**Background**

Public pools need their floors cleaned overnight without draining them or sending in a diver. We want a pool cleaning robot with a caddy: an underwater machine that drives over the floor, filters the water as it goes, and is wheeled away and stored by one attendant.

**Goals**

- Cover a 25 x 12.5 m tiled floor within 3 hours, filtering at least 18 m³/h and holding grit down to about 20 microns.
- Clean floors only, turn back from walls unaided, and obey a radio remote, including turns on the spot.
- Let the attendant adjust its trim in the water by hand, fore and aft and corner to corner.
- Empty the filter without tools, and let each electrical unit be changed alone.

**Constraints**

- 3,000 sets a year. Factory cost at most €900 a set, without control box.
- Supply from our control box: 24 V DC, 180 W at the robot and 15 A for a few seconds, through a 12 mm floating cable, 30 m long, with two data cores.
- IP68 at 4 m depth, in chlorinated water at 28 °C. Sun and splashes on the poolside.
- Robot at most 15 kg and 600 mm wide. It must bear being lifted full of water, and drain within 20 s.
- No way to the pump for an 8.6 mm test finger.
- Robot and caddy at most 21 kg without box and cable. With the cable coiled on it, the set passes an 800 mm doorway and stands in a bay 1.1 m deep.
- The caddy also carries the control box (115 N, on a flat deck of at least 180 x 180 mm), the cable (50 N) and the remote (68 x 124 x 22 mm).
- We are a mid-sized pool equipment maker with an assembly hall and a small workshop. Outside firms in plastics, castings, rubber, sheet metal, machining, textiles and electronics supply the rest.

# The design

**What the pool asks in numbers**

1. **The heaviest moment is the lift.** I budget 13 kg for the robot. Its shell holds 22 litres, so it leaves the water at about 35 kg. I design the handle for 360 N. Under water it presses on the floor with only some 35 N: about 20 N of net weight and 15 N of jet, both estimates.

2. **180 W must be shared.** The pump gets 4.6 A, each drive 1.3 A and the electronics 0.1 A. That makes 7.3 A, or 175 W. The pump is ramped up before the drives start.

**Moving and steering on wet tile**

3. **Two driven sides.** A robot pushed by its own pump jet would save both drive motors, but couldn't turn on the spot. I use one 24 V, 30 W gearmotor a side. Brushed motors serve the cost aim, since brushless ones need dearer controllers.

4. **Foam for grip, tracks for load.** Four PVA foam brushes, 84 mm across, scrub and grip. Alone, they would be crushed by a flooded robot set down on the poolside. Polyurethane tracks 82 mm across run outboard of them, so the foam yields 1 mm and the tread takes the rest. The foam leaves the middle 110 mm bare, because the centre supports and the lid's nut channels need that room. Overlapping lanes must cover this strip.

5. **Belts from a high, fixed drive.** A motor inside a roller would have to share the tube with the through axle, and its lead would need a way out past the bearings. Instead each gearmotor sits in a sealed case inside the shell. Its 30-tooth pulley drives both 44-tooth wheels of its side through two T5 belts. 94 rpm x 30/44 gives 64 rpm, and π x 82 mm x 64 gives 16.5 m/min.

6. **Torque.** Even at a friction coefficient of 1, each side can pull only 17.5 N. That is 17.5 N x 41 mm x 30/44 = 0.49 N m at the gearmotor, against 1.8 N m rated. The rest covers belts, bushes and seals. At the 4 N m peak the 3 mm drive pin sees 500 N on each side of the 8 mm shaft, or 71 MPa in shear. If the outer belt takes it all, its 168 N acts 50 mm from the motor's face and the 6801 bearing sits at 22.5 mm. The bearing then sees some 370 N, against a static rating of about 1 kN.

**Drawing dirt in and keeping it there**

7. **One central pump, blowing upward.** Water enters through two flap valves in the bottom lid, passes a felt bag and leaves through the top, so the jet also presses the robot down. A mesh bag would flow more freely but pass fine grit. The four-bladed propeller is 72 mm across with 53 mm pitch. Without slip it moves 53 mm x 46.7 rev/s x 3,930 mm² = 9.7 l/s, or 35 m³/h. With slip and a clean bag I estimate 21 m³/h.

8. **Fingers.** The outlet cap's slots are 8.2 mm wide at most. A screen with 7 mm slots surrounds the pump inlet and also keeps the bag off the propeller.

9. **Draining without losing the dirt.** The inlet flaps shut when the robot is lifted. Five ports in each side wall, behind a rubber flap, let the water out: ten ports of 17.6 x 13.5 mm, about 2,300 mm² after draft and corners. As the head falls from 0.2 m to nothing, the mean speed is about 1 m/s. With a flow coefficient of 0.6 this takes some 16 s.

**A handle that lifts and trims**

10. **A sealed PVC tube, 63 x 3 mm,** floats with about 11 N. Its arms hang on sliders with four positions 30 mm apart. Each side is set by its own sprung latch, which moves the lift fore and aft or puts the handle on a diagonal of up to 10.5°. The slider bores flare so that the pins can follow.

11. **Strength.** Lifted at mid-span, the tube sees 360 N x 476 mm / 4 over 8,100 mm³, or 5 MPa. Each 6 mm pin then sees 180 N x 12 mm over 21 mm³, or 102 MPa.

**Keeping 4 m of water out**

12. **Small dry cases in a flooded shell.** A dry shell of 22 litres would float. The two drives, the pump motor, the sensor and the junction box are sealed, with O-rings, lip seals and potted leads. The seals' lands are to be hard-chromed, which isn't in the model yet. A silicone pad leads each gearmotor's 13.5 W of loss to its wetted case.

13. **Wiring.** The cable enters through a grommet in the left wall. Two clips squeeze it by 1 mm, and a collar moulded on it bears on the first. Five keyed plugs at the junction box let each unit be changed alone. The board sits in one drive case.

14. **Walls.** An infrared sensor looks out of the right front corner. Tilt switches and motor current cover the other directions.

**A caddy that passes the door**

15. **Two wheels and a U-handle.** A four-wheeled trolley stands more safely but adds two wheels and their mounts. Two moulded rails carry the robot by its lid, clear of the foam. The shelf rests on two pins and the rear tube. A solid 30 mm stainless front rod, 2.0 kg, is the counterweight. The wheels' axle lies 542 mm behind it, so that the caddy stands even with only the cable on its hook.

**How it is made at 3,000 a year**

- **Moulded:** most shapes, with 3 mm main walls and draft. ASA takes the sun, ABS stays mostly inside, and glass-filled PBT holds the bored bearing seats. Covers, side plates, arms, sliders and drive cases are the same on both sides of the robot, so one mould serves each. This serves the cost aim.
- **Dome:** a core from below and a slide on each flank. The sensor's holes face forward and would need a third slide, so they are drilled.
- **Side plates:** one post locates each, and the other three sockets are slots, because PP and ASA shrink differently.
- **Metal:** 316 stainless under water, except for the latch springs, which are still 304 and must become 316 too; shafts turned and ground; the handle's pins turned from cold-drawn bar; the pump can drawn.
- **Flat pieces:** adapters, strips and shelf are laser-cut; foam, felt and rubber flaps are die-cut.
- **Bought:** gearmotors, pump motor parts, bearings, seals, belts, connectors, remote.

**Order of assembly**

1. Build and leak-test drives and pump. Pot the sensor and the junction box.
2. Fit sensor, grommet, junction box, cable clips, drain flaps, stepped rollers and drives to the dome.
3. Add the upper covers with sliders, arms and latches, with the handle tube between them.
4. Hang the pump with its duct, plug in the five leads, fit the outlet cap and close the dome with the base frame.
5. Add axles with rollers, then pulleys, belts, tracks and side plates. Tension the belts through the plates' windows and fit the lower covers.
6. Lock the lid, with its bag, by four quarter-turn tabs.
7. Assemble the caddy, set the robot on it and hang up the cable.

For service, the lid comes off by hand, and each brush peels off its hook-and-loop tape.

**Check against the brief**

- **24 V, 180 W:** not shown yet. I reckon 175 W running. Starting peaks reach 14.1 A, against the 15 A that the box gives for a few seconds. Both margins are thin and rest on estimated loads, so the currents must be measured, and the pump's speed or ramp cut if they run over.
- **IP68 at 4 m:** to be tested.
- **18 m³/h:** to be tested; estimate 21 with a clean bag.
- **20 microns:** to be tested with the chosen felt.
- **Floor in 3 hours:** to be tested. One pass takes 313 m² / (0.29 m x 16.5 m/min) = 65 min, before overlaps and turns.
- **Remote, turning on the spot:** met by the two drives. Keeping to the floor and turning back at walls are to be tested, as only one corner has a sensor.
- **Trim by hand; filter without tools; units changed alone:** met.
- **Test finger:** met, 8.2 mm at the cap and 7.2 mm at the screen's seam, against 8.6 mm.
- **Robot:** met, 13 kg of 15 by budget and 542 mm of 600 wide.
- **Flooded lift:** to be tested. Tube and pins hold when it is lifted by the middle of the handle. Caught at one end, a pin may see twice as much. That case, the slider ledges, cover screws and cemented joints are to be proof-loaded. Twice 102 MPa is 204 MPa, where annealed 316 begins to yield, so the pins are of cold-drawn 316 with a yield strength of at least 350 MPa.
- **Drained in 20 s:** to be tested with a loaded bag; estimate 16, without the drag of bag and flaps. If it takes too long, the ports must grow.
- **Set:** met, 18.5 kg of 21 by budget, about 720 mm of 800 wide and 990 mm of 1,100 long.
- **Control box:** the deck of 180 x 180 mm is met, with 208 x 200 mm flat between its screws' heads and its bends. With all 115 N on either, the weight alone gives the rear tube 17 MPa and the shelf pins 29 MPa. The box's middle stands some 55 mm in front of the rear tube, so it pushes the shelf's foot back with 36 to 59 N, depending on how tube and pins share the weight. The two foot screws that hold it are to be proof-loaded.
- **Cable and remote:** both have their places. The hook's flattened end is to be proof-loaded for the cable's 50 N. The attendant may lift the robot off and leave the cable on its hook. With the wheels' axle 442 mm behind the front rod, the caddy would then tip back: 50 N x 0.21 m = 10.5 N m, against 8.9 N m from the rod. So the axle lies 542 mm behind it, where the cable has 5.5 N m against the rod's 10.9 N m. The price is more effort to tilt the loaded caddy. The robot's 128 N at 0.35 m, the box's 115 N at 0.06 m and the rod, less the cable, make 57 N m, or some 64 N at the grip, 0.9 m from the axle.
- **€900:** not costed. Brushed motors, shared moulds and standard tube serve it, but parts and assembly must be priced before release.

Three further points stay open: the holster and its clamp are ABS, which ages sooner in the sun than ASA, and must change to it; the tracks run 0.5 mm from the pulley covers but can drift some 2.4 mm inward, 0.9 mm of it with their rollers, and rub, so the shoulders on the tube ends must come out by over 2 mm and the tracks be narrowed to suit; and the caddy's rod and wheel axle are free-machining 303, which stains sooner than 316 and must give way to it.

design.py (build123d, millimetres) builds the pieces and their assembly, and ends with product, the parts list, where each made piece names the folder of its shop programs. Its other words: bodies: what moves as one, the first standing still; joins: how the copies of a body hold; joints: a tree, each at 0 in the pose drawn; stops: copies that meet at the end of a range; couples: gears, screws, belts and cables; springs: their two ends; cables: drawn only; order: each copy with the way it comes from, and how far; show: about six seconds of the product at work; limbs: a latch, tab or flap that bends as part of its piece; carries: the load of its use; yearly: how many are made in a year; spec: the ratings, loads, sizes and flows of such a product; drives: what moves each axis. Part 1 of 4:

FILE: design.py
"""Tracked pool cleaning robot on its caddy.

The robot's frame has x along the rollers, y along its travel and z up from the axles. Pieces of its flanks lie in
a side frame: X along the travel, Y up from the axles, Z outward from the middle plane. Caddy heights count from the floor.
"""
from functools import cache
from math import acos, atan2, ceil, cos, degrees, floor, hypot, pi, radians, sin, sqrt, tan

from build123d import *


WALL, DRAFT, FINE = 3, 1, 0.6  # wall of the mouldings; draft on walls, and on ribs and bores
CUT = Mode.SUBTRACT
AXLE_HEIGHT, HALF_BASE = 138, 150
PILOT = {2.9: 2.3, 3.5: 2.8, 4.2: 3.35}  # holes that tapping screws form their thread in
CLEAR = {2.9: 3.3, 3.5: 4, 4.2: 4.8, 4: 4.5, 5: 5.5, 6: 6.6}

# Dome
DOME_R, DOME_CENTRE, DOME_TOP, DOME_EDGE_R = 193, (5.5, 39), 219, 9
BROW_Z, SKIRT_Z, SKIRT_Y, ARCH_R = 46, -24, 103, 28
SIDE_X, SIDE_LEAN = 203, 1.5
CROWN, CROWN_Z = (180, 53), 220
GROOVES, GROOVE_PITCH, GROOVE_W, GROOVE_DEPTH = 25, 15.3, 1.8, 0.7
LABEL_FIELD, LABEL_Y = (94, 26), 147
COWL, COWL_X = [(109, 60), (144, 47), (142, 97, 5), (109, 98, 3)], 218
COWL_FOOT = 28
OUTLET_D, OUTLET_SCREWS = 80, [(34, 34), (-34, 34), (-34, -34), (34, -34)]
DOME_GATE_R, DOME_GATE_D = 43.2, 5.5  # the dome's gate, under the outlet cap
SENSOR_X, SENSOR_TILT, SENSOR_D, SENSOR_SCREWS, SENSOR_LEAD_D = 174, 10.5, 19, [(14, 9.5), (14, -9.5)], 4
CAP_SLOTS, CAP_SLOT = 16, [(10, 1.9), (30, 8.2)]  # radius and width at each end; a child's finger, 8.6, doesn't pass
CAP_SLOT_R = 0.9  # the bars are rounded on the inside, so that the jets fill the slots
CABLE_D, CABLE_ENTRY, GROMMET_D = 12, (128, 125), 30  # the entry in the left wall passes the cable's plug
CLIP_SCREWS, CLIP_Z, CLIP_BORE, CLIP_T, CLIP_W, COLLAR = [(-165, 142), (-130, 142)], 132, 11, 1.5, 10, (18, 13)
FRAME_SCREWS = [(x, y) for x in (110, -110) for y in (-178, 178)]
BOX_X, BOX_SIZE, BOX_TOP, BOX_EAR, BOX_WALL = 136, (80, 58, 21), 214, 47, 2.5  # junction box
BOX_BOTTOM = BOX_TOP - BOX_SIZE[2]
PORTS, PORT_W, PORT_SPAN, PORT_SEAT = [20 * k for k in range(-2, 3)], 17.6, (-20.5, -7), 206
PORT_HALF, PORT_TOP, PORT_SCREWS, PORT_STRIP = 52, 4, [(y, -1) for y in (-44, 0, 44)], (7, 2)

# Base frame, lid and filter
LID, LID_Z, RIM_TOP = (200, 103.5), SKIRT_Z - WALL, 4
FELT, BAG_FLOOR, LOBE_Y, LOBE_Z, LOBE_R, BAG_FOLD = 1.5, 21, 76, 132, 15, 8
OPENING, HEM_D, HEM_ROOM, HEM_PLAY = (187.2, 100), 5, 4, 0.7  # a ledge of the frame squeezes the bag's elastic hem on the lid by a fifth
RIM = tuple(v - HEM_PLAY - HEM_D - FELT for v in OPENING)
BAG_X, THROAT = RIM[0], tuple(v + FELT + 1.2 for v in RIM)
INLET_X, INLET, INLET_TOP, FLAP_T, FLAP_LIFT = 110, (60, 16), -16, 1.5, 45
INLET_WINDOWS, INLET_BAR = 5, 2.2  # the bars between them carry the shut flap
FLAP_SCREWS, STRIP_T = [(x, 25) for x in (-50, 0, 50)], 3
WIRE_D, WIRE_X, WIRE_FOOT, WIRE_HEAD = 4, 166, SKIRT_Z, 143
FLOAT_T, FLOAT_POSTS, FLOAT_HOLE, POCKET = 12, [(25, 0), (-25, 0)], 10, (38, 30)
H_FLOAT = [(s * x, s * y, 4) for s in (1, -1) for x, y in ((175, -60), (175, -33), (42, -33), (42, 33), (175, 33), (175, 60))]
TABS, TAB_T = [(x, y) for x in (40, -40) for y in (-110.5, 110.5)], 3
SUPPORT_SCREWS = [(11, 0), (-11, 0)]

# Rollers and tracks
AXLE_D, BUSH_BORE, BUSH_D, BUSH_L = 12, 12.3, 16, 12
TUBE_D, TUBE_WALL, TUBE_SPAN = 63, 4.7, (5.6, 219)  # EN ISO 1452 pipe: 63 to 63.3 outside, 52.2 to 53.9 inside
TUBE_BORE, TUBE_SKIM, TUBE_CHAMFER = (54.2, 13), (62.8, 18.5), 0.8  # diameter and length of its turned ends
PLUG_FACE = TUBE_SPAN[0] - WALL
BRUSH_D, BRUSH_SPAN, BRUSH_SEAM = 84, (55, 200), 1  # the wet foam gives its 1 mm under half of the robot's load, and the tracks bear the rest
END_FLANGE, END_FLANGE_R, TRACK_SPAN, GUIDE_X, GUIDE_R = (201.5, 204), 37.5, (223.5, 248), 250.5, 37  # both flanges stay inside the tread
TRACK_PITCH, TRACK_TEETH, TRACK_SEAT_R, TRACK_BACK_R, TRACK_R = 10, 21, 32.6, 35.6, 41
TRACK_STRETCH = 3  # the track is moulded for axles that stand so much closer, and holds by its own tension
TRACK_ENDS = [((s * (HALF_BASE - TRACK_STRETCH / 2), 0), TRACK_SEAT_R) for s in (1, -1)]
BELT_PITCH, BELT_W, LANES, WHEEL_TEETH, PULLEY_TEETH = 5, 8, (204.5, 213), 44, 30  # T5 belts
DRIVE_Z, IDLER, IDLER_R, IDLER_L, SLEEVE_D = 58, (72, -3), 15, 16.8, 14  # a T5 belt takes 30 mm on its back
IDLER_TRAVEL, IDLER_SEAT = (-7, 3), 203.5  # from end to end of its slot, a roller sets the belt's path from 509 to 512.7
PLATE_X, PLATE_BOSS_X, POST_X, POST_D, AXLE_END = 252.5, 259, 214, 10, 265
PLATE_SCREWS = [(-96, 16), (-30, 10), (30, 10), (96, 16)]
PLATE_DATUM, PLATE_SLOT = PLATE_SCREWS[1], 1  # one post locates the side plate; its other sockets are so much longer, since PP and ASA shrink unlike
CLIP_GROOVE = (9, 262.1, 263.25)  # DIN 6799 size 9: diameter, from, to

# Lower covers
COVER_X, COVER_IN, COVER_RIM_X, COVER_CROWN_R, COVER_EDGE_R = 270, 219, 251, 2600, 7
COVER_TOP, COVER_END_R, COVER_END_Z, COVER_HOOD_Y = 93, 27, 1, 135
COVER_NOTCH = [(-52, -28), (-30, -2, 22), (30, -2, 22), (52, -28)]
PLUGS, PLUG_D, PLUG_BORE, PLUG_SEAT = [(-26, 51), (26, 51)], 18, 14, 260

# Upper covers and handle
UPPER = [(-110, 50), (-73, 185, 40), (0, 201, 130), (73, 185, 40), (110, 50)]
UPPER_FACE, UPPER_LEAN, UPPER_EDGE_R = (242, 85), 9, 19
PIVOT_Z, SLOT_H, SLIDER, NOTCH_PITCH, NOTCH_W = 153, 12, (35, 18), 30, 10
PIVOT_Y = NOTCH_PITCH / 2
UPPER_WELLS, UPPER_FEET = [(y, PIVOT_Z) for y in (-70, 70)], [(y, 72) for y in (-70, 70)]  # screws in the groove's windows and under the lower cover
UPPER_SCREWS = UPPER_WELLS + UPPER_FEET
LATCH_X, LATCH_TRAVEL, BUTTON_W, BUTTON_Z, COMB_Z = 200, 5, 52, 171, 137
LEDGE = 4  # the slider runs between two of them
SLIDER_FLOAT = 3.5  # a handle on a diagonal draws each slider inward, toward its latch
SLIDER_BACK, SLIDER_NOTCH = LATCH_X + WALL + SLIDER_FLOAT, 222.3 + SLIDER_FLOAT  # its back, and the end of its notch for the comb
LEDGE_TIE_Y, LEDGE_TIE_T = 30, 2  # a rib on each side of the button ties the upper ledge to the roof
SLOT_R, CHANNEL_R = 5, 8.5  # the slot's ends, and the upper corners of the slider and its channel
SPRING_Y, SPRING_X, SPRING_D, SPRING_WIRE, SPRING_FITTED, SPRING_FREE = 55, 205, 8, 0.7, 22, 30
ARM_L, ARM_X, HUB_R, HUB_X, HEAD_R, HEAD_SPAN, SOCKET_X = 181, 270, 19, 239.5, 35.5, (207, 248), 238
ARM_BOW_R, ARM_CROWN, ARM_WAIST = 330, 44, [(50, 244), (90, 246.5), (125, 240), (146, 225)]
HANDLE_D, HANDLE_WALL, HANDLE_LEAN = 63, 3, 45
PIN_D, PIN_SEAT, PIN_PLAY, PIN_BACK, PIN_WAIST, PIN_YAW = 6, 262, 0.9, 216, 242.5, 11  # the pins yaw when the handle stands on a diagonal
NECK_SPAN, NECK, ARM_BOSS_X, ARM_BOSS_D, ARM_WEB = (226, 245), (13.8, 5.8), 247, 13.6, 4

# Drive units
CASE_Z, CASE_R, CASE_END, CASE_FACE, CASE_BOLT_R = 75, 41.5, 66, 180, 52
MOUNTS = [(x, CASE_Z + y) for x in (-32, 32) for y in (-29, 29)]
CASE_SCREWS = [(CASE_BOLT_R * cos(radians(a)), CASE_Z + CASE_BOLT_R * sin(radians(a))) for a in range(0, 360, 60)]
ADAPTER_X, ADAPTER_T, ADAPTER_SCREWS = 167, 3, [(-28, DRIVE_Z + 10), (28, DRIVE_Z + 10), (0, DRIVE_Z + 30)]
MOTOR_D, MOTOR_L, MOTOR_BOLT_R, MOTOR_PILOT = 42, 88, 17.5, 25
MOTOR_BACK, GEARBOX_L, MOTOR_R = ADAPTER_X - MOTOR_L, 36, 19.2
PAD_SPAN, PAD_TOP, PAD_SQUEEZE = (82, 165), 48, 0.3
NOSE_D, DRIVE_BEARING_X, DRIVE_SEAL_X, CROSS_PIN_X, PULLEY_SPAN = 26, 187, 194.5, 205.5, (203.2, 221.4)
DRIVE_BEARING, DRIVE_LAND, DRIVE_JOURNAL, SEAL_SEAT = (12, 21, 5), 10, 8, 18.98  # ISO 15 size 6801; the seals are DIN 3760, 19 x 7
WELL, WELL_D, WELL_DEPTH, LEAD_D, LEAD_CORD = (-28, 70), 14.2, 30, 9, 2.5  # an O-ring at the well's bottom, and potting three diameters long
BOARD, BOARD_T, BOARD_Y, BOARD_X = (76, 78), 1.6, 83, 110
BLOCKS, BLOCK_X, BLOCK_PITCH = {"supply": 26.6, "pump": 13.3, "master": 0, "slave": -13.3}, -28, 5.08  # headers along the board's edge, which faces the case's mouth
SIGNAL_PLUG = (-28.5, -28)

# Pump
CAN_R, CAN_T, CAN_TOP, CAN_BOTTOM, CAN_BOSS_R, CAN_BOSS_Z, CAN_FLANGE_R = 35.5, 1.5, 146, 58, 17.5, 49, 54.5
CAN_BOLTS = [(34.3, 34.3), (-34.3, 34.3), (-34.3, -34.3), (34.3, -34.3)]
PUMP_POSTS, PUMP_WELL, PUMP_LEAD_D = [(45, 0), (0, 45), (-45, 0), (0, -45)], (16, -16), 6
PUMP_WELL_D, PUMP_WELL_SPAN, PUMP_LEAD_CORD = 10, (140, 160), 2
LOWER_BEARING_Z, UPPER_BEARING_Z, PUMP_SEAL_Z, SHAFT_TOP, WAVE_GAP = 54, 141, 151.5, 212, 1.2
STATOR_SPAN, STATOR_KEY, BRUSH_PLAY = (70, 116), (5, 4), 0.4  # the cap seats on the can's flange, never on the brush gear
DUCT_Z, DUCT_R, DUCT_FLANGE_R, KEEPER_R, KEEPER_ANGLES = 186, 37.2, 54.5, 44, (67.5, 247.5)
VENT_W, VENT_Z, VENT_DRAFT = 7, 214, 5  # a notch in the duct's rim lets the air out from under the crown as the robot sinks
PROP_SPAN, PROP_R, BLADES, BLADE_SWEEP, BLADE_PITCH = (190, 204), 36, 4, 66, 53
PROP_SEAT = PROP_SPAN[0] - 1.6  # under an ISO 7089 washer
SCREEN_SPAN, SCREEN_T, SCREEN_SLOTS, SCREEN_SLOT_W, SCREEN_ROWS = (142, 193), 1, 32, 7, [(150, 164), (168, 182)]
SCREEN_TIE_W = 4.8
SCREEN_SEAM = -45  # the pump's lead leaves through it
LUGS, LUG_W, LUG_HOLE = [67.5 + a for a in range(0, 360, 90)], 5, 2.8  # on the duct, from the seam; the screen hangs on them

# Caddy
RAIL_IN, RAIL_OUT, RAIL_WALL, WELL_X = 152, 192, 3.2, 176
RAIL_SEAT = AXLE_HEIGHT + LID_Z
RAIL = [(-227, 103, 42), (-227, 10, 38), (-168, 10, 50), (-95, 30, 300), (40, 41, 600), (190, 34, 300), (388, 30, 45), (372, 200, 19.5),
        (286, 200, 7), (272, 158, 8), (225, 152, 70), (170, 120), (150, RAIL_SEAT), (-140, RAIL_SEAT), (-160, 103)]
FRONT_ROD, FRONT_D, REAR_TUBE, REAR_D, ROD_END, FOOT_Y = (-192, 57), 30, (341, 180), 25, 183, (-195, -170)
RAIL_FIELD, RAIL_FIELD_DEPTH = (-77, 115, 50, 80), 0.6
CADDY_D, CADDY_WALL = 30, 1.5
TIE_ROD_L, FRONT_TAP, WHEEL_TAP, FOOT_SCREW_X = 388, 15, 16, 50
WHEEL_Y, WHEEL_R, RIM_R, WHEEL_X, WHEEL_W, WHEEL_AXLE_END = 350, 72, 48, 194, 32, 205
SOCKET, SOCKET_DEPTH, SOCKET_BOLT = (312, 197), 55, -20
LOWER_X, UPPER_X, LOWER_LEAN, UPPER_LEAN_BACK, BEND_R = 172, 232, 21, 43, 60
CRANK, KNEE, UPPER_L = (200, 304), 378, 442
HOOK_D, HOOK_WALL, HOOK_R, HOOK_TOP, HOOK_LEG, HOOK_ARM, HOOK_BEND, HOOK_FLAT = 18, 1.5, 48, 384, 112, 150, 173, 84
HOOK_SCREWS = (353, 309)
SHELF_X, SHELF_T, SHELF_R, SHELF_PIN_S, SHELF_PIN_D, SHELF_SCREW_X = 120, 2, 2, 178, 10, 108
SHELF_FRONT, SHELF_HEEL, SHELF_TOE, SHELF_LIP, SHELF_CORNER_R = 180, 325, 362, 14, 5
HOLSTER_S, HOLSTER_L, HOLSTER_Y, HOLSTER_TOP, HOLSTER_FOOT = 88, 116, -36.5, (66, 32), (45, 28)

# Cable coil: the middle of the bundle and its spread, from the hook down its left side and up its right
COIL = [(-232, 580, 799, 1), (-292, 560, 792, 1.15), (-332, 522, 736, 1.45), (-340, 456, 640, 1.55), (-334, 381, 528, 1.45), (-300, 330, 446, 1.25), (-227, 343, 464, 1.1), (-173, 410, 550, 1.2),
        (-151, 495, 657, 1.35), (-168, 556, 755, 1.2)]
LAYERS = [(8, 17), (16, 31)]  # turns, and their distance from the middle
LEAD = [(-217, 323, 508), (-259, 273, 443), (-306, 240, 417), (-348, 180, 372), (-348, 150, 326), (-311, 130, 274)]
TIES = [([(-125, 582, 778), (-150, 530, 793), (-200, 518, 792), (-216, 565, 782), (-185, 608, 780), (-125, 582, 778), (-77, 595, 787), (-45, 612, 805), (-26, 629, 826)],
         [(-130, 581, 778), (-120, 583, 778)]),
        ([(-160, 320, 527), (-165, 345, 545), (-140, 362, 530), (-120, 340, 506), (-128, 322, 508), (-160, 318, 526), (-250, 319, 556), (-345, 320, 585)], [(-155, 318, 524), (-165, 318, 528)])]  # strap and head
PLUG_FOOT, PLUG_TIP, SWIVEL_ENDS = (-109, 341, 533), (-124, 375, 585), [(-364, 597, 825), (-265, 622, 840)]
SWIVEL_BORE = CABLE_D + 0.6  # the cable turns in it


def lean(height, angle=DRAFT):
    return abs(height) * tan(radians(angle))


def polar(r, angle, centre=(0, 0)):
    return centre[0] + r * cos(radians(angle)), centre[1] + r * sin(radians(angle))


def outline(corners):
    """A flat outline through corners (x, y), rounded where a corner is (x, y, radius)."""
    with BuildSketch() as flat:
        Polygon(*[c[:2] for c in corners], align=None)
        for x, y, radius in (c for c in corners if len(c) > 2 and c[2]):
            fillet(flat.vertices().sort_by_distance((x, y, 0))[0], radius)
    return flat.sketch


def slab(x0, x1, y0, y1, radius=0):
    return outline([(x0, y0, radius), (x1, y0, radius), (x1, y1, radius), (x0, y1, radius)])


def panel(half_x, half_y, radius=0):
    return slab(-half_x, half_x, -half_y, half_y, radius)


def bar(a, b, width):
    """The outline of a rib from a to b."""
    length = hypot(b[0] - a[0], b[1] - a[1])
    return Pos(*a) * Rot(0, 0, degrees(atan2(b[1] - a[1], b[0] - a[0]))) * slab(0, length, -width / 2, width / 2)


def hexagon(across_flats):
    return outline([polar(across_flats / sqrt(3), a) for a in range(0, 360, 60)])


def stadium(length, width, z):
    """The rim of a round-ended slot along x, at height z."""
    return (Pos(0, 0, z) * band_face([((s * (length - width) / 2, 0), width / 2) for s in (1, -1)], 0)).faces()[0].outer_wire()


def sector(r, start, end):
    with BuildSketch() as flat:
        with BuildLine():
            Polyline(polar(r, start), (0, 0), polar(r, end))
            ThreePointArc(polar(r, start), polar(r, (start + end) / 2), polar(r, end))
        make_face()
    return flat.sketch


def prism(sketch, z0, z1, draft=0, on=Plane.XY):
    """A sketch drawn out from z0 to z1, which narrows by the draft on its way."""
    face, way = sketch.faces()[0], Vector(0, 0, abs(z1 - z0))
    solid = Solid.extrude_taper(face, way, draft) if draft else Solid.extrude(face, way)
    return on.location * Pos(0, 0, z0) * (solid if (z1 > z0) == (solid.center().Z > 0) else solid.mirror(Plane.XY))


def peg(at, d, z0, z1, draft=0, on=Plane.XY):
    """A round body, d across at z0, which narrows by the draft towards z1."""
    plane, height = Plane((*at, z0), z_dir=(0, 0, z1 - z0)), abs(z1 - z0)
    solid = Solid.make_cone(d / 2, d / 2 - lean(height, draft), height, plane) if draft else Solid.make_cylinder(d / 2, height, plane)
    return on.location * solid


def ring(at, bore, d, z0, z1, draft=0, on=Plane.XY):
    """A round wall, which thins by the draft from z0 towards z1."""
    step = lean(z1 - z0, draft)
    return on.location * Pos(*at) * lathe([(bore / 2, z0), (d / 2, z0), (d / 2 - step, z1), (bore / 2 + step, z1)])


def pilot(at, d, z0, z1, on=Plane.XY):
    """The moulded hole for a tapping screw of size d, with its mouth at z0."""
    return peg(at, PILOT[d], z0, z1, FINE, on)


def lathe(corners):
    """A body of revolution about z through corners (r, z) or (r, z, radius)."""
    return Solid.revolve(Plane.XZ * outline(corners).faces()[0], 360, Axis.Z)


def toothed(teeth, r, depth, mouth, bottom):
    """A wheel's outline with trapezoid grooves, one of them at the top."""
    flanks = [(r - depth, -bottom / 2), (r - depth, bottom / 2)]
    groove = [(sqrt(r * r - mouth * mouth / 4), -mouth / 2), *flanks, (sqrt(r * r - mouth * mouth / 4), mouth / 2)]
    return outline([polar(hypot(u, v), 90 + 360 * k / teeth + degrees(atan2(v, u))) for k in range(teeth) for u, v in groove])


def t5_radius(teeth):
    """Outside radius of a T5 pulley (ISO 17396)."""
    return teeth * BELT_PITCH / (2 * pi) - 0.43


def t5_wheel(teeth):
    return toothed(teeth, t5_radius(teeth), 1.4, 2.9, 1.9)


def wraps(wheels):
    """For a band that runs anticlockwise round wheels (centre, radius; negative if it bears on the band's back): the angles at which it meets and leaves each."""
    normals = []
    for (a, ra), (b, rb) in zip(wheels, wheels[1:] + wheels[:1]):
        normals.append(degrees(atan2(b[1] - a[1], b[0] - a[0]) - acos((ra - rb) / hypot(b[0] - a[0], b[1] - a[1]))))
    return [(meet, meet + (leave - meet) % 360 - (360 if r < 0 else 0)) for (_, r), meet, leave in zip(wheels, normals[-1:] + normals, normals)]


def band_face(wheels, out):
    """All that a band encloses, out from the wheels' rims."""
    arcs = [[polar(r + out, a, centre) for a in (meet, (meet + leave) / 2, leave)] for (centre, r), (meet, leave) in zip(wheels, wraps(wheels))]
    with BuildSketch() as flat:
        with BuildLine():
            for arc, following in zip(arcs, arcs[1:] + arcs[:1]):
                ThreePointArc(*arc)
                Line(arc[2], following[0])
        make_face()
    return flat.sketch


def band_teeth(wheels, counts, pitch, shift=0):
    """Places along a band, x outward: one in each groove of its toothed wheels, and evenly on between them."""
    runs, marks, length = [], [], 0
    angles = wraps(wheels)
    for k, ((centre, r), (meet, leave)) in enumerate(zip(wheels, angles)):
        arc, (next_centre, next_r) = abs(radians(leave - meet) * r), wheels[(k + 1) % len(wheels)]
        a, b = polar(r, leave, centre), polar(next_r, leave, next_centre)
        if counts[k]:
            step = 360 / counts[k]
            marks += [length + radians(90 + n * step - meet) * r for n in range(ceil((meet - 90) / step - 1e-6), floor((leave - 90) / step + 1e-6) + 1)]
        runs.append((length, arc, centre, r, meet, leave, a, b))
        length += arc + hypot(b[0] - a[0], b[1] - a[1])
    places = []
    for here, there in zip(marks, marks[1:] + [marks[0] + length]):
        steps = max(round((there - here) / pitch), 1)
        for s in ((here + (there - here) * (n + shift) / steps) % length for n in range(steps)):
            start, arc, centre, r, meet, leave, a, b = [run for run in runs if run[0] <= s][-1]
            if s - start <= arc:
                angle = meet + (leave - meet) * (s - start) / arc
                places.append(Location(polar(r, angle, centre), angle))
            else:
                share = (s - start - arc) / hypot(b[0] - a[0], b[1] - a[1])
                places.append(Location((a[0] + (b[0] - a[0]) * share, a[1] + (b[1] - a[1]) * share), leave))
    return places


RIGHT, LEFT = Plane.YZ, Plane((0, 0, 0), x_dir=(0, -1, 0), z_dir=(-1, 0, 0))
ALONG_Y = Plane.XZ  # sketches in x and z
O = (0, 0)


def wall_x(z):
    """The outer face of the dome's side wall."""
    return SIDE_X - z * tan(radians(SIDE_LEAN))


def outer_seat(z, d=9):
    return round(wall_x(z + d / 2), 2)


def inner_seat(z, d=11):
    return round(wall_x(z - d / 2) - WALL, 2)


def inboard(inset=0):
    """In a side frame: all that lies inboard of the dome's side wall."""
    return prism(outline([(-100, 100), (-100, wall_x(-100) - inset), (300, wall_x(300) - inset), (300, 100)]), -300, 300, on=Plane.YZ)


SENSOR = Plane((SENSOR_X, *polar(DOME_R, 180 - SENSOR_TILT, DOME_CENTRE)), x_dir=(1, 0, 0), z_dir=(0, *polar(1, 180 - SENSOR_TILT)))
SENSOR_SEAT, POD_FACE = -0.12, -3.5
KEEPERS = [polar(KEEPER_R, a) for a in KEEPER_ANGLES]  # these screws hold the pump while the outlet cap is off


# ---------------------------------------------------------------- dome and covers

@cache
def dome_body(inset=0):
    """The dome's outer form, or what lies inset inside it."""
    r, top, bottom = DOME_R - inset, DOME_TOP - inset, SKIRT_Z - inset
    crease = 180 - degrees(atan2(top - DOME_CENTRE[1], sqrt(r * r - (top - DOME_CENTRE[1]) ** 2)))
    arc = [polar(r, a, DOME_CENTRE) for a in (178.5, 145, crease)]
    foot = (arc[0][0] - lean(arc[0][1] - bottom, 1.5), bottom)
    with BuildPart() as body:
        with BuildSketch(Plane.YZ.offset(-SIDE_X - 10)) as profile:
            with BuildLine():
                Polyline((0, bottom), foot, arc[0])
                ThreePointArc(*arc)
                Line(arc[2], (0, top))
                mirror(about=Plane.YZ)
            make_face()
            fillet(profile.vertices().group_by(Axis.Y)[-1].filter_by(lambda v: abs(v.X) > 1), 14 - inset)
        extrude(amount=2 * SIDE_X + 20)
        add(prism(outline([(s * (wall_x(z) - inset), z) for s, z in ((1, -40), (1, 230), (-1, 230), (-1, -40))]), -250, 250, on=ALONG_Y), mode=Mode.INTERSECT)
        flanks = [body.faces().sort_by(Axis.X)[k] for k in (0, -1)]
        fillet([e for f in flanks for e in f.edges() if e.center().Z > bottom + 1], DOME_EDGE_R - inset)
    return body.part


def roller_arch(way, inset=0):
    """The room of the front (-1) or rear (1) roller, seen from the side."""
    return outline([(way * 260, BROW_Z + inset), (way * (SKIRT_Y + 2 - inset), BROW_Z + inset, ARCH_R + inset),
                    (way * (SKIRT_Y - 2 - inset), 2 * SKIRT_Z - BROW_Z - inset), (way * 260, 2 * SKIRT_Z - BROW_Z - inset)])


def crown(z, inset=0):
    """The raised ellipse on the dome's top."""
    faces = [Face(Wire(Edge.make_ellipse(CROWN[0] - inset + more, CROWN[1] - inset + more, Plane.XY.offset(z + drop)))) for more, drop in ((3, -2), (0, 0))]
    return Solid.make_loft([f.outer_wire() for f in faces])


def cowl_pocket(way, side, grow=0):
    """The hollow of a belt cowl, which the core forms from below."""
    x0, x1 = wall_x(COWL_FOOT) + 0.1 - 4 * grow, COWL_X - 2.4 + grow
    y0, y1 = COWL[0][0] + 2.6 - grow, COWL[2][0] - 1.8 + grow
    return prism(slab(*sorted((side * x0, side * x1)), *sorted((way * y0, way * y1)), 1), COWL_FOOT - 70 * grow, COWL[2][1] - 3 + grow, FINE * (not grow))


def label_field(grow=0):
    return Solid.extrude(Face(Wire(Edge.make_ellipse(LABEL_FIELD[0] + grow, LABEL_FIELD[1] + grow, Plane((0, -LABEL_Y, 0))))), (0, 0, 250))


def dome_grooves():
    """The grooves of one face, and the shallow oval recess for the label."""
    spread = GROOVE_W / 2 * (GROOVE_DEPTH + 1) / GROOVE_DEPTH
    vee = outline([(0, -DOME_R + GROOVE_DEPTH), (-spread, -DOME_R - 1), (spread, -DOME_R - 1)]).faces()[0]
    groove = Pos(0, *DOME_CENTRE) * Solid.revolve(vee, 69, Axis((0, 0, 0), (-1, 0, 0)))
    grooves = [s for k in range(GROOVES) for s in (Pos((k - GROOVES // 2) * GROOVE_PITCH) * groove).cut(label_field(-0.5)).solids()]
    return grooves + label_field().cut(peg(DOME_CENTRE, 2 * DOME_R - 0.5, -100, 100, on=RIGHT)).solids().sort_by(Axis.Z)[-1:]


def idler_slot(y, half, radius):
    """All that lies within half of the bolt of a stepped roller, over its travel."""
    return slab(y - half, y + half, IDLER_TRAVEL[0] - half, IDLER_TRAVEL[1] + half, radius)


def wall_holes(left):
    """The holes through a side wall, in its side frame: for the drive, the bolts of the stepped rollers, the drain and the cable."""
    holes = [peg(at, CLEAR[4.2], inner_seat(at[1]), 205) for at in MOUNTS] + [peg((0, DRIVE_Z), NOSE_D + 0.3, 190, 205)]
    holes += [prism(idler_slot(s * IDLER[0], 3.35, 0.5), IDLER_SEAT, 199, FINE) for s in (1, -1)]
    holes += [prism(slab(y - PORT_W / 2, y + PORT_W / 2, *PORT_SPAN, 1.5), PORT_SEAT, 199, DRAFT) for y in PORTS] + [pilot(at, 2.9, PORT_SEAT, 199) for at in PORT_SCREWS]
    return holes + [peg((-CABLE_ENTRY[0], CABLE_ENTRY[1]), GROMMET_D, 190, 205)] * left


BOLT_SEAT = inner_seat(IDLER_TRAVEL[0], 1)


@cache
def make_dome(drilled=True):
    roof = DOME_TOP - WALL / 2
    hanging = [(at, 4.2, BROW_Z + WALL, 27) for at in FRAME_SCREWS] + [(at, 3.5, CLIP_Z, 22) for at in CLIP_SCREWS]
    hanging += [((BOX_X + s * BOX_EAR, 0), 3.5, BOX_BOTTOM + BOX_WALL, 20) for s in (1, -1)]
    with BuildPart() as dome:
        add(dome_body())
        add(crown(CROWN_Z))
        add([dome_body(WALL), crown(CROWN_Z - WALL, WALL)], mode=CUT)
        add([prism(roller_arch(way), -250, 250, on=RIGHT) for way in (1, -1)], mode=CUT)
        with PolarLocations(0, 2):
            add(dome_grooves(), mode=CUT)
        # bosses for the base frame, the cable clips and the junction box, and a rib that takes the cable's pull
        for at, d, z, depth in hanging:
            add(peg(at, 2 * d + 2 * lean(roof - z, FINE), roof, z, FINE).intersect(dome_body(WALL / 2)).solids())
        add(prism(bar((-SIDE_X, CLIP_SCREWS[1][1]), CLIP_SCREWS[1], 2.6), 185, CLIP_Z + 8, FINE).intersect(dome_body(WALL / 2)).solids())
        add([pilot(at, d, z, z + depth) for at, d, z, depth in hanging], mode=CUT)
        add([peg(O, OUTLET_D, 210, 225), *(peg(at, CLEAR[3.5], 210, 225) for at in OUTLET_SCREWS)], mode=CUT)
        add([Pos(*at, CROWN_Z) * lathe([(0, 0), (2.9, 0), (2.9, -0.25), (CLEAR[2.9] / 2, -1.5), (CLEAR[2.9] / 2, -6), (0, -6)]) for at in KEEPERS], mode=CUT)
        for side in (RIGHT, LEFT):
            add([prism(outline([(way * c[0], *c[1:]) for c in COWL]), wall_x(98) - 1, COWL_X, DRAFT, side).cut(side.location * inboard(1)) for way in (1, -1)])
            add([prism(slab(*sorted((way * 109.5, way * 143)), COWL_FOOT, 62), wall_x(62) - 1, SIDE_X, on=side).cut(prism(roller_arch(way), 190, 210, on=side)) for way in (1, -1)])
            # posts for the side plate and the upper cover, and seats for the stepped rollers and the drain flap
            add([peg(at, POST_D, wall_x(at[1]) - 1, POST_X, FINE, side) for at in PLATE_SCREWS + UPPER_SCREWS])
            add([prism(idler_slot(s * IDLER[0], 11, 10), 202, IDLER_SEAT, on=side) for s in (1, -1)])
            add(prism(slab(-PORT_HALF, PORT_HALF, SKIRT_Z, PORT_TOP), 202, PORT_SEAT, on=side))
            add([pilot(at, 4.2, POST_X, wall_x(at[1]) - 1.2, on=side) for at in UPPER_SCREWS], mode=CUT)
            add([pilot(at, 4.2, POST_X, wall_x(at[1]) - 1.8, on=side) for at in PLATE_SCREWS] + [side.location * hole for hole in wall_holes(side is LEFT)], mode=CUT)
            add([peg(at, 9, outer_seat(at[1]), 205, on=side) for at in MOUNTS], mode=CUT)
            add([peg(at, 11, inner_seat(at[1]), 190, on=side) for at in MOUNTS], mode=CUT)
            add([prism(idler_slot(s * IDLER[0], 8.6, 1), BOLT_SEAT, 190, on=side) for s in (1, -1)], mode=CUT)
        add([cowl_pocket(way, side) for way in (1, -1) for side in (1, -1)], mode=CUT)
        if drilled:
            add([peg(O, SENSOR_D, -6, 2, on=SENSOR), *(peg(at, CLEAR[2.9], -6, 2, on=SENSOR) for at in SENSOR_SCREWS)], mode=CUT)
    return dome.part


def make_drain_flap():
    """It hangs outside its ports: the pump sucks it shut, and the water in the lifted shell swings it open"""
    with BuildPart() as flap:
        with BuildSketch():
            add(slab(-PORT_HALF, PORT_HALF, SKIRT_Z, PORT_TOP, 2))
            with Locations(PORT_SCREWS):
                Circle(CLEAR[2.9] / 2, mode=CUT)
        extrude(amount=FLAP_T)
    return flap.part


def make_drain_strip():
    z, (width, thick) = PORT_SCREWS[0][1], PORT_STRIP
    with BuildPart() as strip:
        with BuildSketch():
            add(slab(-PORT_HALF, PORT_HALF, z - width / 2, z + width / 2, 2))
            with Locations(PORT_SCREWS):
                Circle(CLEAR[2.9] / 2, mode=CUT)
        extrude(amount=thick)
    return strip.part


def cap_dome(inset=0):
    r = 43.5 - inset
    with BuildPart() as ball:
        with BuildSketch(Plane.XZ):
            with BuildLine():
                arc = CenterArc((0, 2.5), r, 2, 88)
                Polyline(arc @ 1, (0, -inset / 4), (r + 0.1, -inset / 4), arc @ 0)
            make_face()
        revolve()
    return ball.part


def make_outlet_cap():
    (inner, narrow), (outer, wide) = CAP_SLOT
    with BuildPart() as cap:
        add(cap_dome())
        add(peg(O, 94, 0, 2.5, DRAFT))
        add([prism(band_face([(at, 4.5), ((0.86 * at[0], 0.86 * at[1]), 4.5)], 0), 0, 6, DRAFT) for at in OUTLET_SCREWS])
        add(cap_dome(2.5), mode=CUT)
        with BuildSketch() as window:
            add(outline([(inner, -narrow / 2), (outer, -wide / 2), (outer, wide / 2), (inner, narrow / 2)]))
            Circle(outer, mode=Mode.INTERSECT)
        with PolarLocations(0, CAP_SLOTS):
            add(prism(window.sketch, 10, 50), mode=CUT)
        inside = cap.faces().filter_by(GeomType.SPHERE).sort_by(SortBy.RADIUS)[0]
        fillet(inside.edges().filter_by(lambda e: e.length > outer - inner and e.center().Z > outer), CAP_SLOT_R)
        add([peg(at, CLEAR[3.5] + 0.1, 6, 0, DRAFT) for at in OUTLET_SCREWS], mode=CUT)
        with PolarLocations(0, 4):  # room for the mark of the dome's gate, whichever way the cap is fitted
            add(prism(slab(38, DOME_GATE_R + DOME_GATE_D / 2 + 0.4, -3.6, 3.6, 1.5), 0, 0.7), mode=CUT)
    return cap.part


ARCH_DROP = (HALF_BASE ** 2 - (COVER_TOP - COVER_END_Z - COVER_END_R) ** 2) / (2 * (COVER_TOP - COVER_END_Z - COVER_END_R))
COVER_ARCH_R, COVER_ARCH_CENTRE = COVER_TOP - COVER_END_Z + ARCH_DROP, (0, COVER_END_Z - ARCH_DROP)


def cover_outline(inset=0):
    """The arch of a lower cover, with the notch in its lower edge."""
    r, meet = COVER_END_R, degrees(atan2(ARCH_DROP, HALF_BASE))
    end = (HALF_BASE, COVER_END_Z)
    with BuildSketch() as flat:
        with BuildLine():
            nose = ThreePointArc(polar(r, -90, end), polar(r, 0, end), polar(r, meet, end))
            mirror(nose, Plane.YZ)
            ThreePointArc(nose @ 1, (0, COVER_TOP), (-(nose @ 1).X, (nose @ 1).Y))
            Line(nose @ 0, (-HALF_BASE, (nose @ 0).Y))
        make_face()
        add(outline(COVER_NOTCH), mode=CUT)
        fillet(flat.vertices().filter_by(lambda v: abs(v.X) < 100 and v.Y < COVER_END_Z - r + 0.1), 12)
        if inset:
            offset(amount=-inset)
    return flat.sketch


@cache
def cover_body(inset=0):
    with BuildPart() as body:
        add(prism(cover_outline(inset), COVER_IN - inset, COVER_X + 2, DRAFT))
        add(peg((0, COVER_X - COVER_CROWN_R), 2 * (COVER_CROWN_R - inset), -200, 200, on=Plane((0, 0, 0), x_dir=(-1, 0, 0), z_dir=(0, 1, 0))), mode=Mode.INTERSECT)
        fillet(body.faces().sort_by(Axis.Z)[-1].edges(), COVER_EDGE_R - inset)
        # each end swells to a low boss over its axle
        with Locations((HALF_BASE - 0.5, COVER_END_Z + 0.5), (0.5 - HALF_BASE, COVER_END_Z + 0.5)):
            rim, top = COVER_END_R - 1.8 - inset, COVER_X - inset
            add(lathe([(0, top), (12 - inset / 10, top, 60 - inset), (rim, top - 3.4 + inset * 0.7, 5 - inset), (rim + 0.2, COVER_X - 13), (0, COVER_X - 13)]))
    return body.part


def cover_relief():
    """What is left out of a lower cover's rim, so that the track runs free."""
    hood = prism(outline([(-COVER_HOOD_Y + 2, 200), (-COVER_HOOD_Y - 0.2, COVER_RIM_X + 1), (COVER_HOOD_Y + 0.2, COVER_RIM_X + 1), (COVER_HOOD_Y - 2, 200)]), -150, -35, on=ALONG_Y)
    return prism(panel(260, 160), 205, COVER_RIM_X).cut(hood)


@cache
def make_lower_cover():
    with BuildPart() as cover:
        add(cover_body())
        add(cover_body(WALL), mode=CUT)
        add(cover_relief(), mode=CUT)
        add([peg(at, PLUG_BORE + 5.4, COVER_X - 2, PLUG_SEAT - 2.5, DRAFT) for at in PLUGS])
        add([peg(at, PLUG_BORE, PLUG_SEAT, COVER_X) for at in PLUGS], mode=CUT)
        add([peg(at, PLUG_D + 0.4, COVER_X - 0.8, COVER_X + 1) for at in PLUGS], mode=CUT)
        add([peg(at, CLEAR[4.2], 250, COVER_X) for at in PLUGS] + [peg((s * HALF_BASE, 0), 3, 260, COVER_X + 1) for s in (1, -1)], mode=CUT)
    return cover.part


def make_cover_plug():
    with BuildPart() as plug:
        r = PLUG_BORE / 2 + 0.04
        beads = [corner for z in (-2, -4.5) for corner in ((r, z + 0.8), (r + 0.25, z), (r, z - 0.8))]  # two ring beads grip the bore
        add(lathe([(0, 1.6), (5, 1.6, 12), (PLUG_D / 2, 0.8), (PLUG_D / 2, 0), (r, 0), *beads, (r - 0.4, -6), (4.9, -6), (4.8, 0), (0, 0)]))
    return plug.part


def upper_face(z, inset=0):
    """The leaning outer face of an upper cover."""
    return UPPER_FACE[0] - (z - UPPER_FACE[1]) * tan(radians(UPPER_LEAN)) - inset


def under_upper_face(inset=0):
    return prism(outline([(30, 180), (30, upper_face(30, inset)), (220, upper_face(220, inset)), (220, 180)]), -150, 150, on=Plane.YZ)


@cache
def upper_body(inset=0):
    with BuildPart() as body:
        with BuildSketch() as flat:
            add(outline(UPPER))
            if inset:
                offset(amount=-inset, kind=Kind.INTERSECTION)
        add(prism(flat.sketch, 194 - inset / 10, 250, 2))
        add(under_upper_face(inset), mode=Mode.INTERSECT)
        face = body.faces().sort_by(Axis.Z)[-1]
        fillet([e for e in face.edges() if e.center().Y > UPPER[0][1] + 10], UPPER_EDGE_R - inset)
    return body.part


NOTCHES = [(k - 1.5) * NOTCH_PITCH for k in range(4)]
CHANNEL = (PIVOT_Z - SLIDER[1] / 2 - 0.2, PIVOT_Z + SLIDER[1] / 2 + 0.2)
SPRING_FOOT = COMB_Z - SPRING_FITTED


def upper_reliefs():
    """What is left out of an upper cover's rim: for the dome, the lower cover's hood, the button and the cowls."""
    button = prism(slab(-BUTTON_W / 2 - 0.9, BUTTON_W / 2 + 0.9, CHANNEL[1] + LEDGE - 0.4, 230), 190, 250, FINE)
    cowls = [prism(slab(s * 130 - 30, s * 130 + 30, 0, 72), 190, 250, FINE) for s in (1, -1)]
    lands = [prism(slab(s * 133 - 30, s * 133 + 30, 60, 90), 190, 250, FINE) for s in (1, -1)]
    return [*lands, inboard(), peg(COVER_ARCH_CENTRE, 2 * (COVER_ARCH_R + 1.1), 190, 260, DRAFT), button, *cowls]


def foot_frames():
    """At the screws of an upper cover's feet, with x outward across the lower cover's hood."""
    return [Location((y, z), degrees(atan2(z - COVER_ARCH_CENTRE[1], y))) for y, z in UPPER_FEET]


def well_way(at, floor, grow=0):
    """The driver's way through a window of the groove."""
    y, z = at
    return prism(Pos(y + 1.2 * y / abs(y), z) * panel(5.9 + grow, 5.2 + grow, 1.5), 250 + 30 * grow, floor, FINE)


def foot_way(floor):
    """The driver's way to a foot's screw, before the lower cover is fitted."""
    return prism(slab(-12, 11.4, -9, 9), 280, floor, FINE)


@cache
def make_upper_cover():
    end, floor, well = NOTCHES[-1] + SLIDER[0] / 2 - 0.2, POST_X + WALL, UPPER_WELLS[1][0]
    slot, low, top, bend = end - 0.3, CHANNEL[0] - LEDGE + 0.6, CHANNEL[1] - 0.1, end - CHANNEL_R
    # an end wall of the channel stops the slider, and curves into the upper ledge, which carries the robot
    end_wall = [(end, low), (well - 4.9, low), (well - 4.9, top + LEDGE, CHANNEL_R + 1), (bend - 2, top + LEDGE), (bend - 2, top), (end, top, CHANNEL_R)]
    with BuildPart() as cover:
        add(upper_body())
        add(upper_body(WALL), mode=CUT)
        # ledges that guide the slider, spring pockets and screw bosses
        ribs = [prism(slab(-half, half, z, z + LEDGE), 236, LATCH_X + 3.3, FINE) for half, z in ((well - 5, CHANNEL[0] + 0.1 - LEDGE), (bend - 1, top))]
        for y in (SPRING_Y, -SPRING_Y):
            ribs += [prism(slab(y - 7, y + 7, SPRING_FOOT - 2.3, SPRING_FOOT + 0.3), 240, 195, FINE), prism(slab(y - 1, y + 1, SPRING_FOOT - 1, SPRING_FOOT + 14), 240, SPRING_X + 4.5, FINE)]
            ribs += [prism(slab(y + s * 5.4 - 1.2, y + s * 5.4 + 1.2, SPRING_FOOT - 1, SPRING_FOOT + 15), 240, 195, FINE) for s in (1, -1)]
        for s in (1, -1):
            ribs += [prism(outline([(s * c[0], *c[1:]) for c in end_wall]), 236, 195, FINE)]
            ribs += [prism(slab(*sorted((s * (well - 7), s * 100)), PIVOT_Z - 7.4, PIVOT_Z + 7.4), 236, 195, FINE)]
            ribs += [prism(bar((s * LEDGE_TIE_Y, CHANNEL[1] + 1), (s * LEDGE_TIE_Y, 205), LEDGE_TIE_T), 236, LATCH_X + 3.3, FINE)]
        for rib in ribs:
            add(rib.intersect(upper_body(2)).solids())
        # the scoop for the arm's hub, and the groove that carries the slot round the corners
        with BuildSketch() as scoop:
            with Locations((0, PIVOT_Z - SLOT_H / 2)):
                Ellipse(76, 40)
            add(slab(-120, 120, PIVOT_Z, 220), mode=CUT)
            add(slab(-120, 120, PIVOT_Z - SLOT_H / 2, PIVOT_Z + SLOT_H / 2))
        add(prism(scoop.sketch, 216, 250).cut(upper_body(1.2)).solids(), mode=CUT)
        add(prism(slab(-slot, slot, PIVOT_Z - SLOT_H / 2, PIVOT_Z + SLOT_H / 2, SLOT_R), 220, 250), mode=CUT)
        add([prism(slab(y - NOTCH_W / 2 - 0.6, y + NOTCH_W / 2 + 0.6, CHANNEL[0] - LEDGE - 1, CHANNEL[0] + 1), 200, 224, FINE) for y in NOTCHES], mode=CUT)
        add([prism(slab(y - 4.5, y + 4.5, PIVOT_Z - SLOT_H / 2 - 3.1, PIVOT_Z - SLOT_H / 2 + 1), 220, 250) for y in NOTCHES], mode=CUT)
        add([well_way(at, floor) for at in UPPER_WELLS], mode=CUT)  # the windows pass the screws' heads
        add(prism(slab(-3.5, 3.5, 80, 106, 3.4), 230, 250), mode=CUT)
        add(upper_reliefs(), mode=CUT)
        # two feet reach under the lower cover's hood; they and the wells fit over the dome's posts
        for place in foot_frames():
            foot = [peg(O, 14.6, floor, 195, FINE), prism(slab(0, 12, -6, 6), floor, POST_X), prism(slab(9.6, 13.8, -6.5, 6.5), 245, POST_X, FINE), prism(slab(6, 26, -1.3, 1.3), 245, 195, FINE)]
            add([solid for part in foot for solid in (place * part).intersect(upper_body(2)).solids()])
            add(place * foot_way(floor), mode=CUT)
        add(inboard(), mode=CUT)
        add([peg(at, POST_D + 0.25, wall_x(at[1]) - 1, POST_X, FINE) for at in UPPER_SCREWS] + [peg(at, CLEAR[4.2], POST_X, floor) for at in UPPER_SCREWS], mode=CUT)
        add([prism(slab(*sorted((y, 1.3 * y)), z - 5, z + 5), 195, POST_X, FINE).intersect(upper_body(WALL)).solid() for y, z in UPPER_WELLS], mode=CUT)
    return cover.part


def button_hollow(grow=0):
    return prism(slab(-BUTTON_W / 2 + 2.4 - grow, BUTTON_W / 2 - 2.4 + grow, BUTTON_Z + 2.4 - grow, 230), LATCH_X - 1, 250, FINE).intersect(upper_body(WALL - grow)).solid()


@cache
def make_latch():
    """The button, with a comb whose teeth stand in the slider's way."""
    reach = SPRING_Y + 6
    with BuildPart() as latch:
        add(prism(slab(-BUTTON_W / 2, BUTTON_W / 2, BUTTON_Z, 230), LATCH_X, 250, FINE).intersect(upper_body()).solid())
        add(button_hollow(), mode=CUT)
        add(prism(slab(-BUTTON_W / 2 + 1, BUTTON_W / 2 - 1, COMB_Z + 1, BUTTON_Z + 1), LATCH_X, LATCH_X + WALL))
        add(prism(slab(-reach, reach, COMB_Z + 1, PIVOT_Z + 2), LATCH_X, LATCH_X + WALL))
        add(prism(slab(-reach, reach, COMB_Z - 0.05, COMB_Z + WALL), LATCH_X, 222, FINE))
        add([prism(slab(y - NOTCH_W / 2, y + NOTCH_W / 2, COMB_Z + 1, PIVOT_Z - 6.2), LATCH_X, 222, FINE) for y in NOTCHES])
        add([prism(slab(y - 2.9, y + 2.9, COMB_Z + 2.6, PIVOT_Z - 8.3), 222, LATCH_X + WALL, FINE) for y in NOTCHES], mode=CUT)
    return latch.part


def make_latch_spring():
    with BuildPart() as spring:
        add(ring(O, SPRING_D - 2 * SPRING_WIRE, SPRING_D, 0, SPRING_FITTED))
    return spring.part


def slider_face(inset):
    return Pos(0, -PIVOT_Z) * under_upper_face(WALL + 0.3 + inset)


def pin_way(end, grow=0):
    """The slider's bore from its waist to one end: it flares along the slot, so that the pin can yaw."""
    bore = PIN_D + 0.2 + 2 * grow
    return Solid.make_loft([stadium(bore + 0.2 + 2 * lean(x - PIN_WAIST, PIN_YAW), bore + 2 * lean(x - PIN_WAIST, FINE), x) for x in (PIN_WAIST, end)], True)


def slider_outline(inset=0):
    half, high = SLIDER[0] / 2 - inset, SLIDER[1] / 2 + 0.1 - inset
    return outline([(-half, -high, 1.5 - inset / 4), (half, -high, 1.5 - inset / 4), (half, high, CHANNEL_R - inset), (-half, high, CHANNEL_R - inset)])


def make_slider():
    high, back = SLIDER[1] / 2, SLIDER_BACK
    root, tip = NECK_SPAN
    with BuildPart() as slider:
        add(prism(slider_outline(), back, 235, FINE).intersect(slider_face(0)).solid())
        add(prism(slider_outline(2.1), back, 235, FINE).intersect(slider_face(WALL)).solid(), mode=CUT)
        add(prism(slab(-NOTCH_W / 2 - 0.4, NOTCH_W / 2 + 0.4, -high - 1, -high + 3), back, SLIDER_NOTCH, FINE), mode=CUT)
        # the seat of the pin's washer, and the cored neck that runs in the slot and stops the arm
        add([Solid.make_loft([stadium(20.6, 10.2, root), stadium(20.3, 10, PIN_BACK)], True), prism(panel(*NECK, 1.2), root, tip, FINE)])
        add([prism(slab(*sorted((s * 7.4, s * 11.2)), -3, 3, 1), tip, root + 1.4, FINE) for s in (1, -1)], mode=CUT)
        add([pin_way(end) for end in (PIN_BACK - 1, tip + 1)], mode=CUT)
    return slider.part


def arm_face(y):
    """An arm's outer face, which bows outward between its hub and its head."""
    return ARM_X - ARM_BOW_R + sqrt(ARM_BOW_R ** 2 - (y - ARM_CROWN) ** 2)


def under_arm_face(inset=0):
    return peg((ARM_CROWN, ARM_X - ARM_BOW_R), 2 * (ARM_BOW_R - inset), -80, 80, on=Plane.YZ)


@cache
def arm_body(inset=0):
    x0, x1 = HEAD_SPAN
    with BuildPart() as body:
        add(prism(band_face([(O, HUB_R + 0.4), ((0, ARM_L - 6), 28)], -inset), x0 - inset, ARM_X + 5, DRAFT))
        add(under_arm_face(inset), mode=Mode.INTERSECT)
        fillet(body.faces().sort_by(Axis.Z)[-1].edges(), 4.5 - inset)
        add(peg((0, ARM_L), 2 * (HEAD_R + 0.8 + inset), x1 - 2 - inset, ARM_X, -DRAFT), mode=CUT)
        rim = HEAD_R + 0.4 - inset
        with Locations((0, ARM_L)):
            add(lathe([(0, x0 - inset), (rim, x0 - inset), (rim - lean(x1 - x0), x1 - inset, 4.5 - inset), (0, x1 - inset)]))
    return body.part


def arm_waist():
    """What is left out on an arm's inner side between its hub and its head."""
    head = (ARM_L - HEAD_R + 14, HEAD_SPAN[0])
    with BuildSketch() as flat:
        with BuildLine():
            Polyline(head, (head[0], 190), (-60, 190), (-60, HUB_X), (HUB_R + 2, HUB_X))
            Spline((HUB_R + 2, HUB_X), *ARM_WAIST, head)
        make_face()
    return prism(flat.sketch, -80, 80, on=Plane.YZ)

@cache
def make_handle_arm():
    head, (x0, x1) = (0, ARM_L), HEAD_SPAN
    with BuildPart() as arm:
        add(arm_body())
        add(arm_body(WALL), mode=CUT)
        ribs = [prism(bar((s * 5.5, 15.6), (s * 9, ARM_L - 31.4), 2.5), ARM_X - 1, x0 + 3, FINE) for s in (1, -1)]
        ribs += [prism(bar((s * (17.5 + y / 22), y), (-s * (18.7 + y / 22), y + 28), 2), arm_face(y) + 0.5, x0 + 3, FINE) for y in range(24, 120, 29) for s in (1, -1)]
        ribs += [ring(O, 2 * HUB_R - 6.4, 2 * HUB_R - 2, ARM_X, HUB_X - 1, FINE), peg(O, 21.4, ARM_X + 1, PIN_SEAT - WALL, DRAFT)]
        # two wedges in the hub, whose flanks meet the flats of the slider's neck
        apex = (NECK[1] - lean(ARM_X - NECK_SPAN[0], FINE) + 0.02) / cos(radians(HANDLE_LEAN))
        wedge = outline([(0, apex, 1), polar(11.3, 90 - HANDLE_LEAN, (0, apex)), (0, HUB_R - 1.4), polar(11.3, 90 + HANDLE_LEAN, (0, apex))])
        ribs += [prism(Rot(0, 0, turn) * wedge, ARM_X, HUB_X, FINE) for turn in (0, 180)]
        for rib in ribs:
            add(rib.intersect(arm_body(2)).solids())
        add(arm_waist(), mode=CUT)
        # the pin's boss, with a web to each wedge
        add([peg(O, ARM_BOSS_D, PIN_SEAT - 1, ARM_BOSS_X, FINE), prism(panel(ARM_WEB / 2, apex + 2.6), PIN_SEAT - 1, ARM_BOSS_X, FINE)])
        add([Rot(0, 0, turn) * prism(outline([(0, apex + 3.2, 1), (4.6, 15.4, 1), (-4.6, 15.4, 1)]), HUB_X, arm_face(y) - WALL - 0.4, FINE) for turn, y in ((0, 12), (180, -15))], mode=CUT)
        # the tube's socket, with four ledges that it stops on
        add(Pos(*head) * lathe([(HANDLE_D / 2 + 0.03, x1 - 2.5), (HEAD_R - 1.6, x1 - 2.5), (HEAD_R - 2, x0), (HANDLE_D / 2 + 0.45, x0)]))
        add([prism(bar(polar(26, a, head), polar(33, a, head), 2), x1 - 2.5, SOCKET_X, FINE) for a in range(45, 360, 90)])
        add(ring(head, 29, 49, x1 - 2.5, x1 - 5))
        add(ring(head, 34, 44, x1 - 2.2, x1 + 1), mode=CUT)
        add(prism(bar((0, 24), (0, ARM_L - 42), 9), x1, ARM_X + 1).cut(under_arm_face(0.7)), mode=CUT)
        add([peg(O, 16, ARM_X + 2, PIN_SEAT, DRAFT), peg(O, PIN_D + 0.2, 230, ARM_X)], mode=CUT)
    return arm.part


def make_handle_tube():
    with BuildPart() as tube:
        add(ring(O, HANDLE_D - 2 * HANDLE_WALL, HANDLE_D, -SOCKET_X, SOCKET_X))
    return tube.part


PIN_L = PIN_SEAT + PIN_PLAY - PIN_BACK + 1.7  # under the head, up to the clip's groove
PIN_GROOVE = (5, 0.75)  # DIN 6799 size 5: diameter and width
PIN_PROFILE = [(0, 3), (5.5, 3), (6, 2.5), (6, 0), (PIN_D / 2, 0), (PIN_D / 2, -PIN_L), (PIN_GROOVE[0] / 2, -PIN_L), (PIN_GROOVE[0] / 2, -PIN_L - PIN_GROOVE[1]),
               (PIN_D / 2, -PIN_L - PIN_GROOVE[1]), (PIN_D / 2, -PIN_L - 2.5), (PIN_D / 2 - 0.5, -PIN_L - 3), (0, -PIN_L - 3)]


def make_clevis_pin():
    """Turned from cold-drawn 316 with a yield strength of at least 350 MPa"""
    with BuildPart() as pin:
        add(lathe(PIN_PROFILE))
    return pin.part


# ---------------------------------------------------------------- rollers, tracks and belts

def make_wheel_tube():
    x0, x1 = TUBE_SPAN
    with BuildPart() as tube:
        add(ring(O, TUBE_D - 2 * TUBE_WALL, TUBE_D, *TUBE_SPAN))
        add([peg(O, TUBE_BORE[0], x0, x0 + TUBE_BORE[1]), ring(O, TUBE_SKIM[0], TUBE_D + 1, x1 - TUBE_SKIM[1], x1)], mode=CUT)
        chamfer(tube.faces().sort_by(Axis.Z)[0].inner_wires()[0].edges() + tube.faces().sort_by(Axis.Z)[-1].outer_wire().edges(), TUBE_CHAMFER)
    return tube.part


def make_brush():
    """A strip wrapped round its tube."""
    with BuildPart() as brush:
        add(ring(O, TUBE_D, BRUSH_D, *BRUSH_SPAN))
        add(prism(sector(BRUSH_D, 90 - BRUSH_SEAM / 2, 90 + BRUSH_SEAM / 2), *BRUSH_SPAN), mode=CUT)
    return brush.part


DRAINS = [polar(19, a) for a in range(45, 360, 90)]
END_HUB_D = 18


@cache
def make_tube_end():
    """Belt wheel and track wheel in one; the wheel tube is cemented into it."""
    web = TUBE_SPAN[1]
    with BuildPart() as end:
        add(lathe([(0, END_FLANGE[0]), (END_FLANGE_R, END_FLANGE[0]), (END_FLANGE_R - 0.05, END_FLANGE[1], 1.2), (0, END_FLANGE[1])]))
        add(prism(t5_wheel(WHEEL_TEETH), END_FLANGE[1], web + WALL, FINE))
        add(prism(toothed(TRACK_TEETH, TRACK_SEAT_R + 0.1, 3, 5.8, 3.6), web + WALL, TRACK_SPAN[1] + 0.3, FINE))
        add(peg(O, TUBE_SKIM[0] + 0.5, END_FLANGE[0], web, FINE), mode=CUT)
        add(ring(O, END_HUB_D + 5, 2 * TRACK_SEAT_R - 10.6, TRACK_SPAN[1] + 0.3, web + WALL, FINE), mode=CUT)
        add([prism(Rot(0, 0, a) * bar((10.5, 0), (TRACK_SEAT_R - 4.6, 0), 2), web + 1, TRACK_SPAN[1] - 2, FINE) for a in range(0, 360, 90)])
        add([peg(O, END_HUB_D + 0.1, TRACK_SPAN[1] + 0.3, web - 1, FINE), *(peg(at, 7, web - 1, web + 4) for at in DRAINS)], mode=CUT)
    return end.part


def make_tube_plug():
    x0, x1, spigot = PLUG_FACE, TUBE_SPAN[0], TUBE_BORE[0] / 2 - 0.07
    with BuildPart() as plug:
        add(lathe([(BUSH_D / 2, x0 + 1.5), (12, x0 + 1.5), (12.1, x0), (34.5, x0), (34.4, x1), (spigot, x1), (spigot - 0.13, x1 + 11.5), (spigot - 0.7, x1 + 12), (spigot - 2.2, x1 + 12),
                   (spigot - 2.4, x1), (10.6, x1), (10.4, x0 + 1.5 + BUSH_L), (BUSH_D / 2 - lean(BUSH_L, FINE), x0 + 1.5 + BUSH_L)]))
        add([peg(at, 7, 0, 8) for at in DRAINS], mode=CUT)
    return plug.part


def make_bush():
    """Its flange, at z = 0 and below, is trapped against the next piece on the axle."""
    with BuildPart() as bush:
        add(lathe([(BUSH_BORE / 2 + 0.4, -1.5), (10.5, -1.5), (10.5, 0), (BUSH_D / 2 + 0.04, 0), (BUSH_D / 2 + 0.04 - lean(6, FINE), 6), (BUSH_D / 2 - 0.4, 6.5), (BUSH_BORE / 2, 6.5), (BUSH_BORE / 2, -1.1)]))
    return bush.part


def make_guide_bush():
    """The outer bearing of a wheel tube; its disc, trapped behind the side plate, keeps the track on."""
    seat, deep = TRACK_SPAN[1] + 0.3, 14
    with BuildPart() as bush:
        add(lathe([(BUSH_BORE / 2 + 0.4, GUIDE_X), (GUIDE_R - 1, GUIDE_X), (GUIDE_R, GUIDE_X - 1), (GUIDE_R, seat), (END_HUB_D / 2 + 0.09, seat), (END_HUB_D / 2 + 0.09 - lean(deep, FINE), seat - deep),
                   (END_HUB_D / 2 - 0.6, seat - deep - 0.6), (BUSH_BORE / 2, seat - deep - 0.6), (BUSH_BORE / 2 + lean(deep + 2, FINE), GUIDE_X - 0.4)]))
    return bush.part


AXLE_PROFILE = [(AXLE_D / 2, CLIP_GROOVE[1]), (CLIP_GROOVE[0] / 2, CLIP_GROOVE[1]), (CLIP_GROOVE[0] / 2, CLIP_GROOVE[2]), (AXLE_D / 2, CLIP_GROOVE[2]), (AXLE_D / 2, AXLE_END - 0.6), (AXLE_D / 2 - 0.6, AXLE_END), (0, AXLE_END)]


def make_axle():
    with BuildPart() as axle:
        add(lathe([(r, -z) for r, z in AXLE_PROFILE[::-1]] + AXLE_PROFILE))
    return axle.part
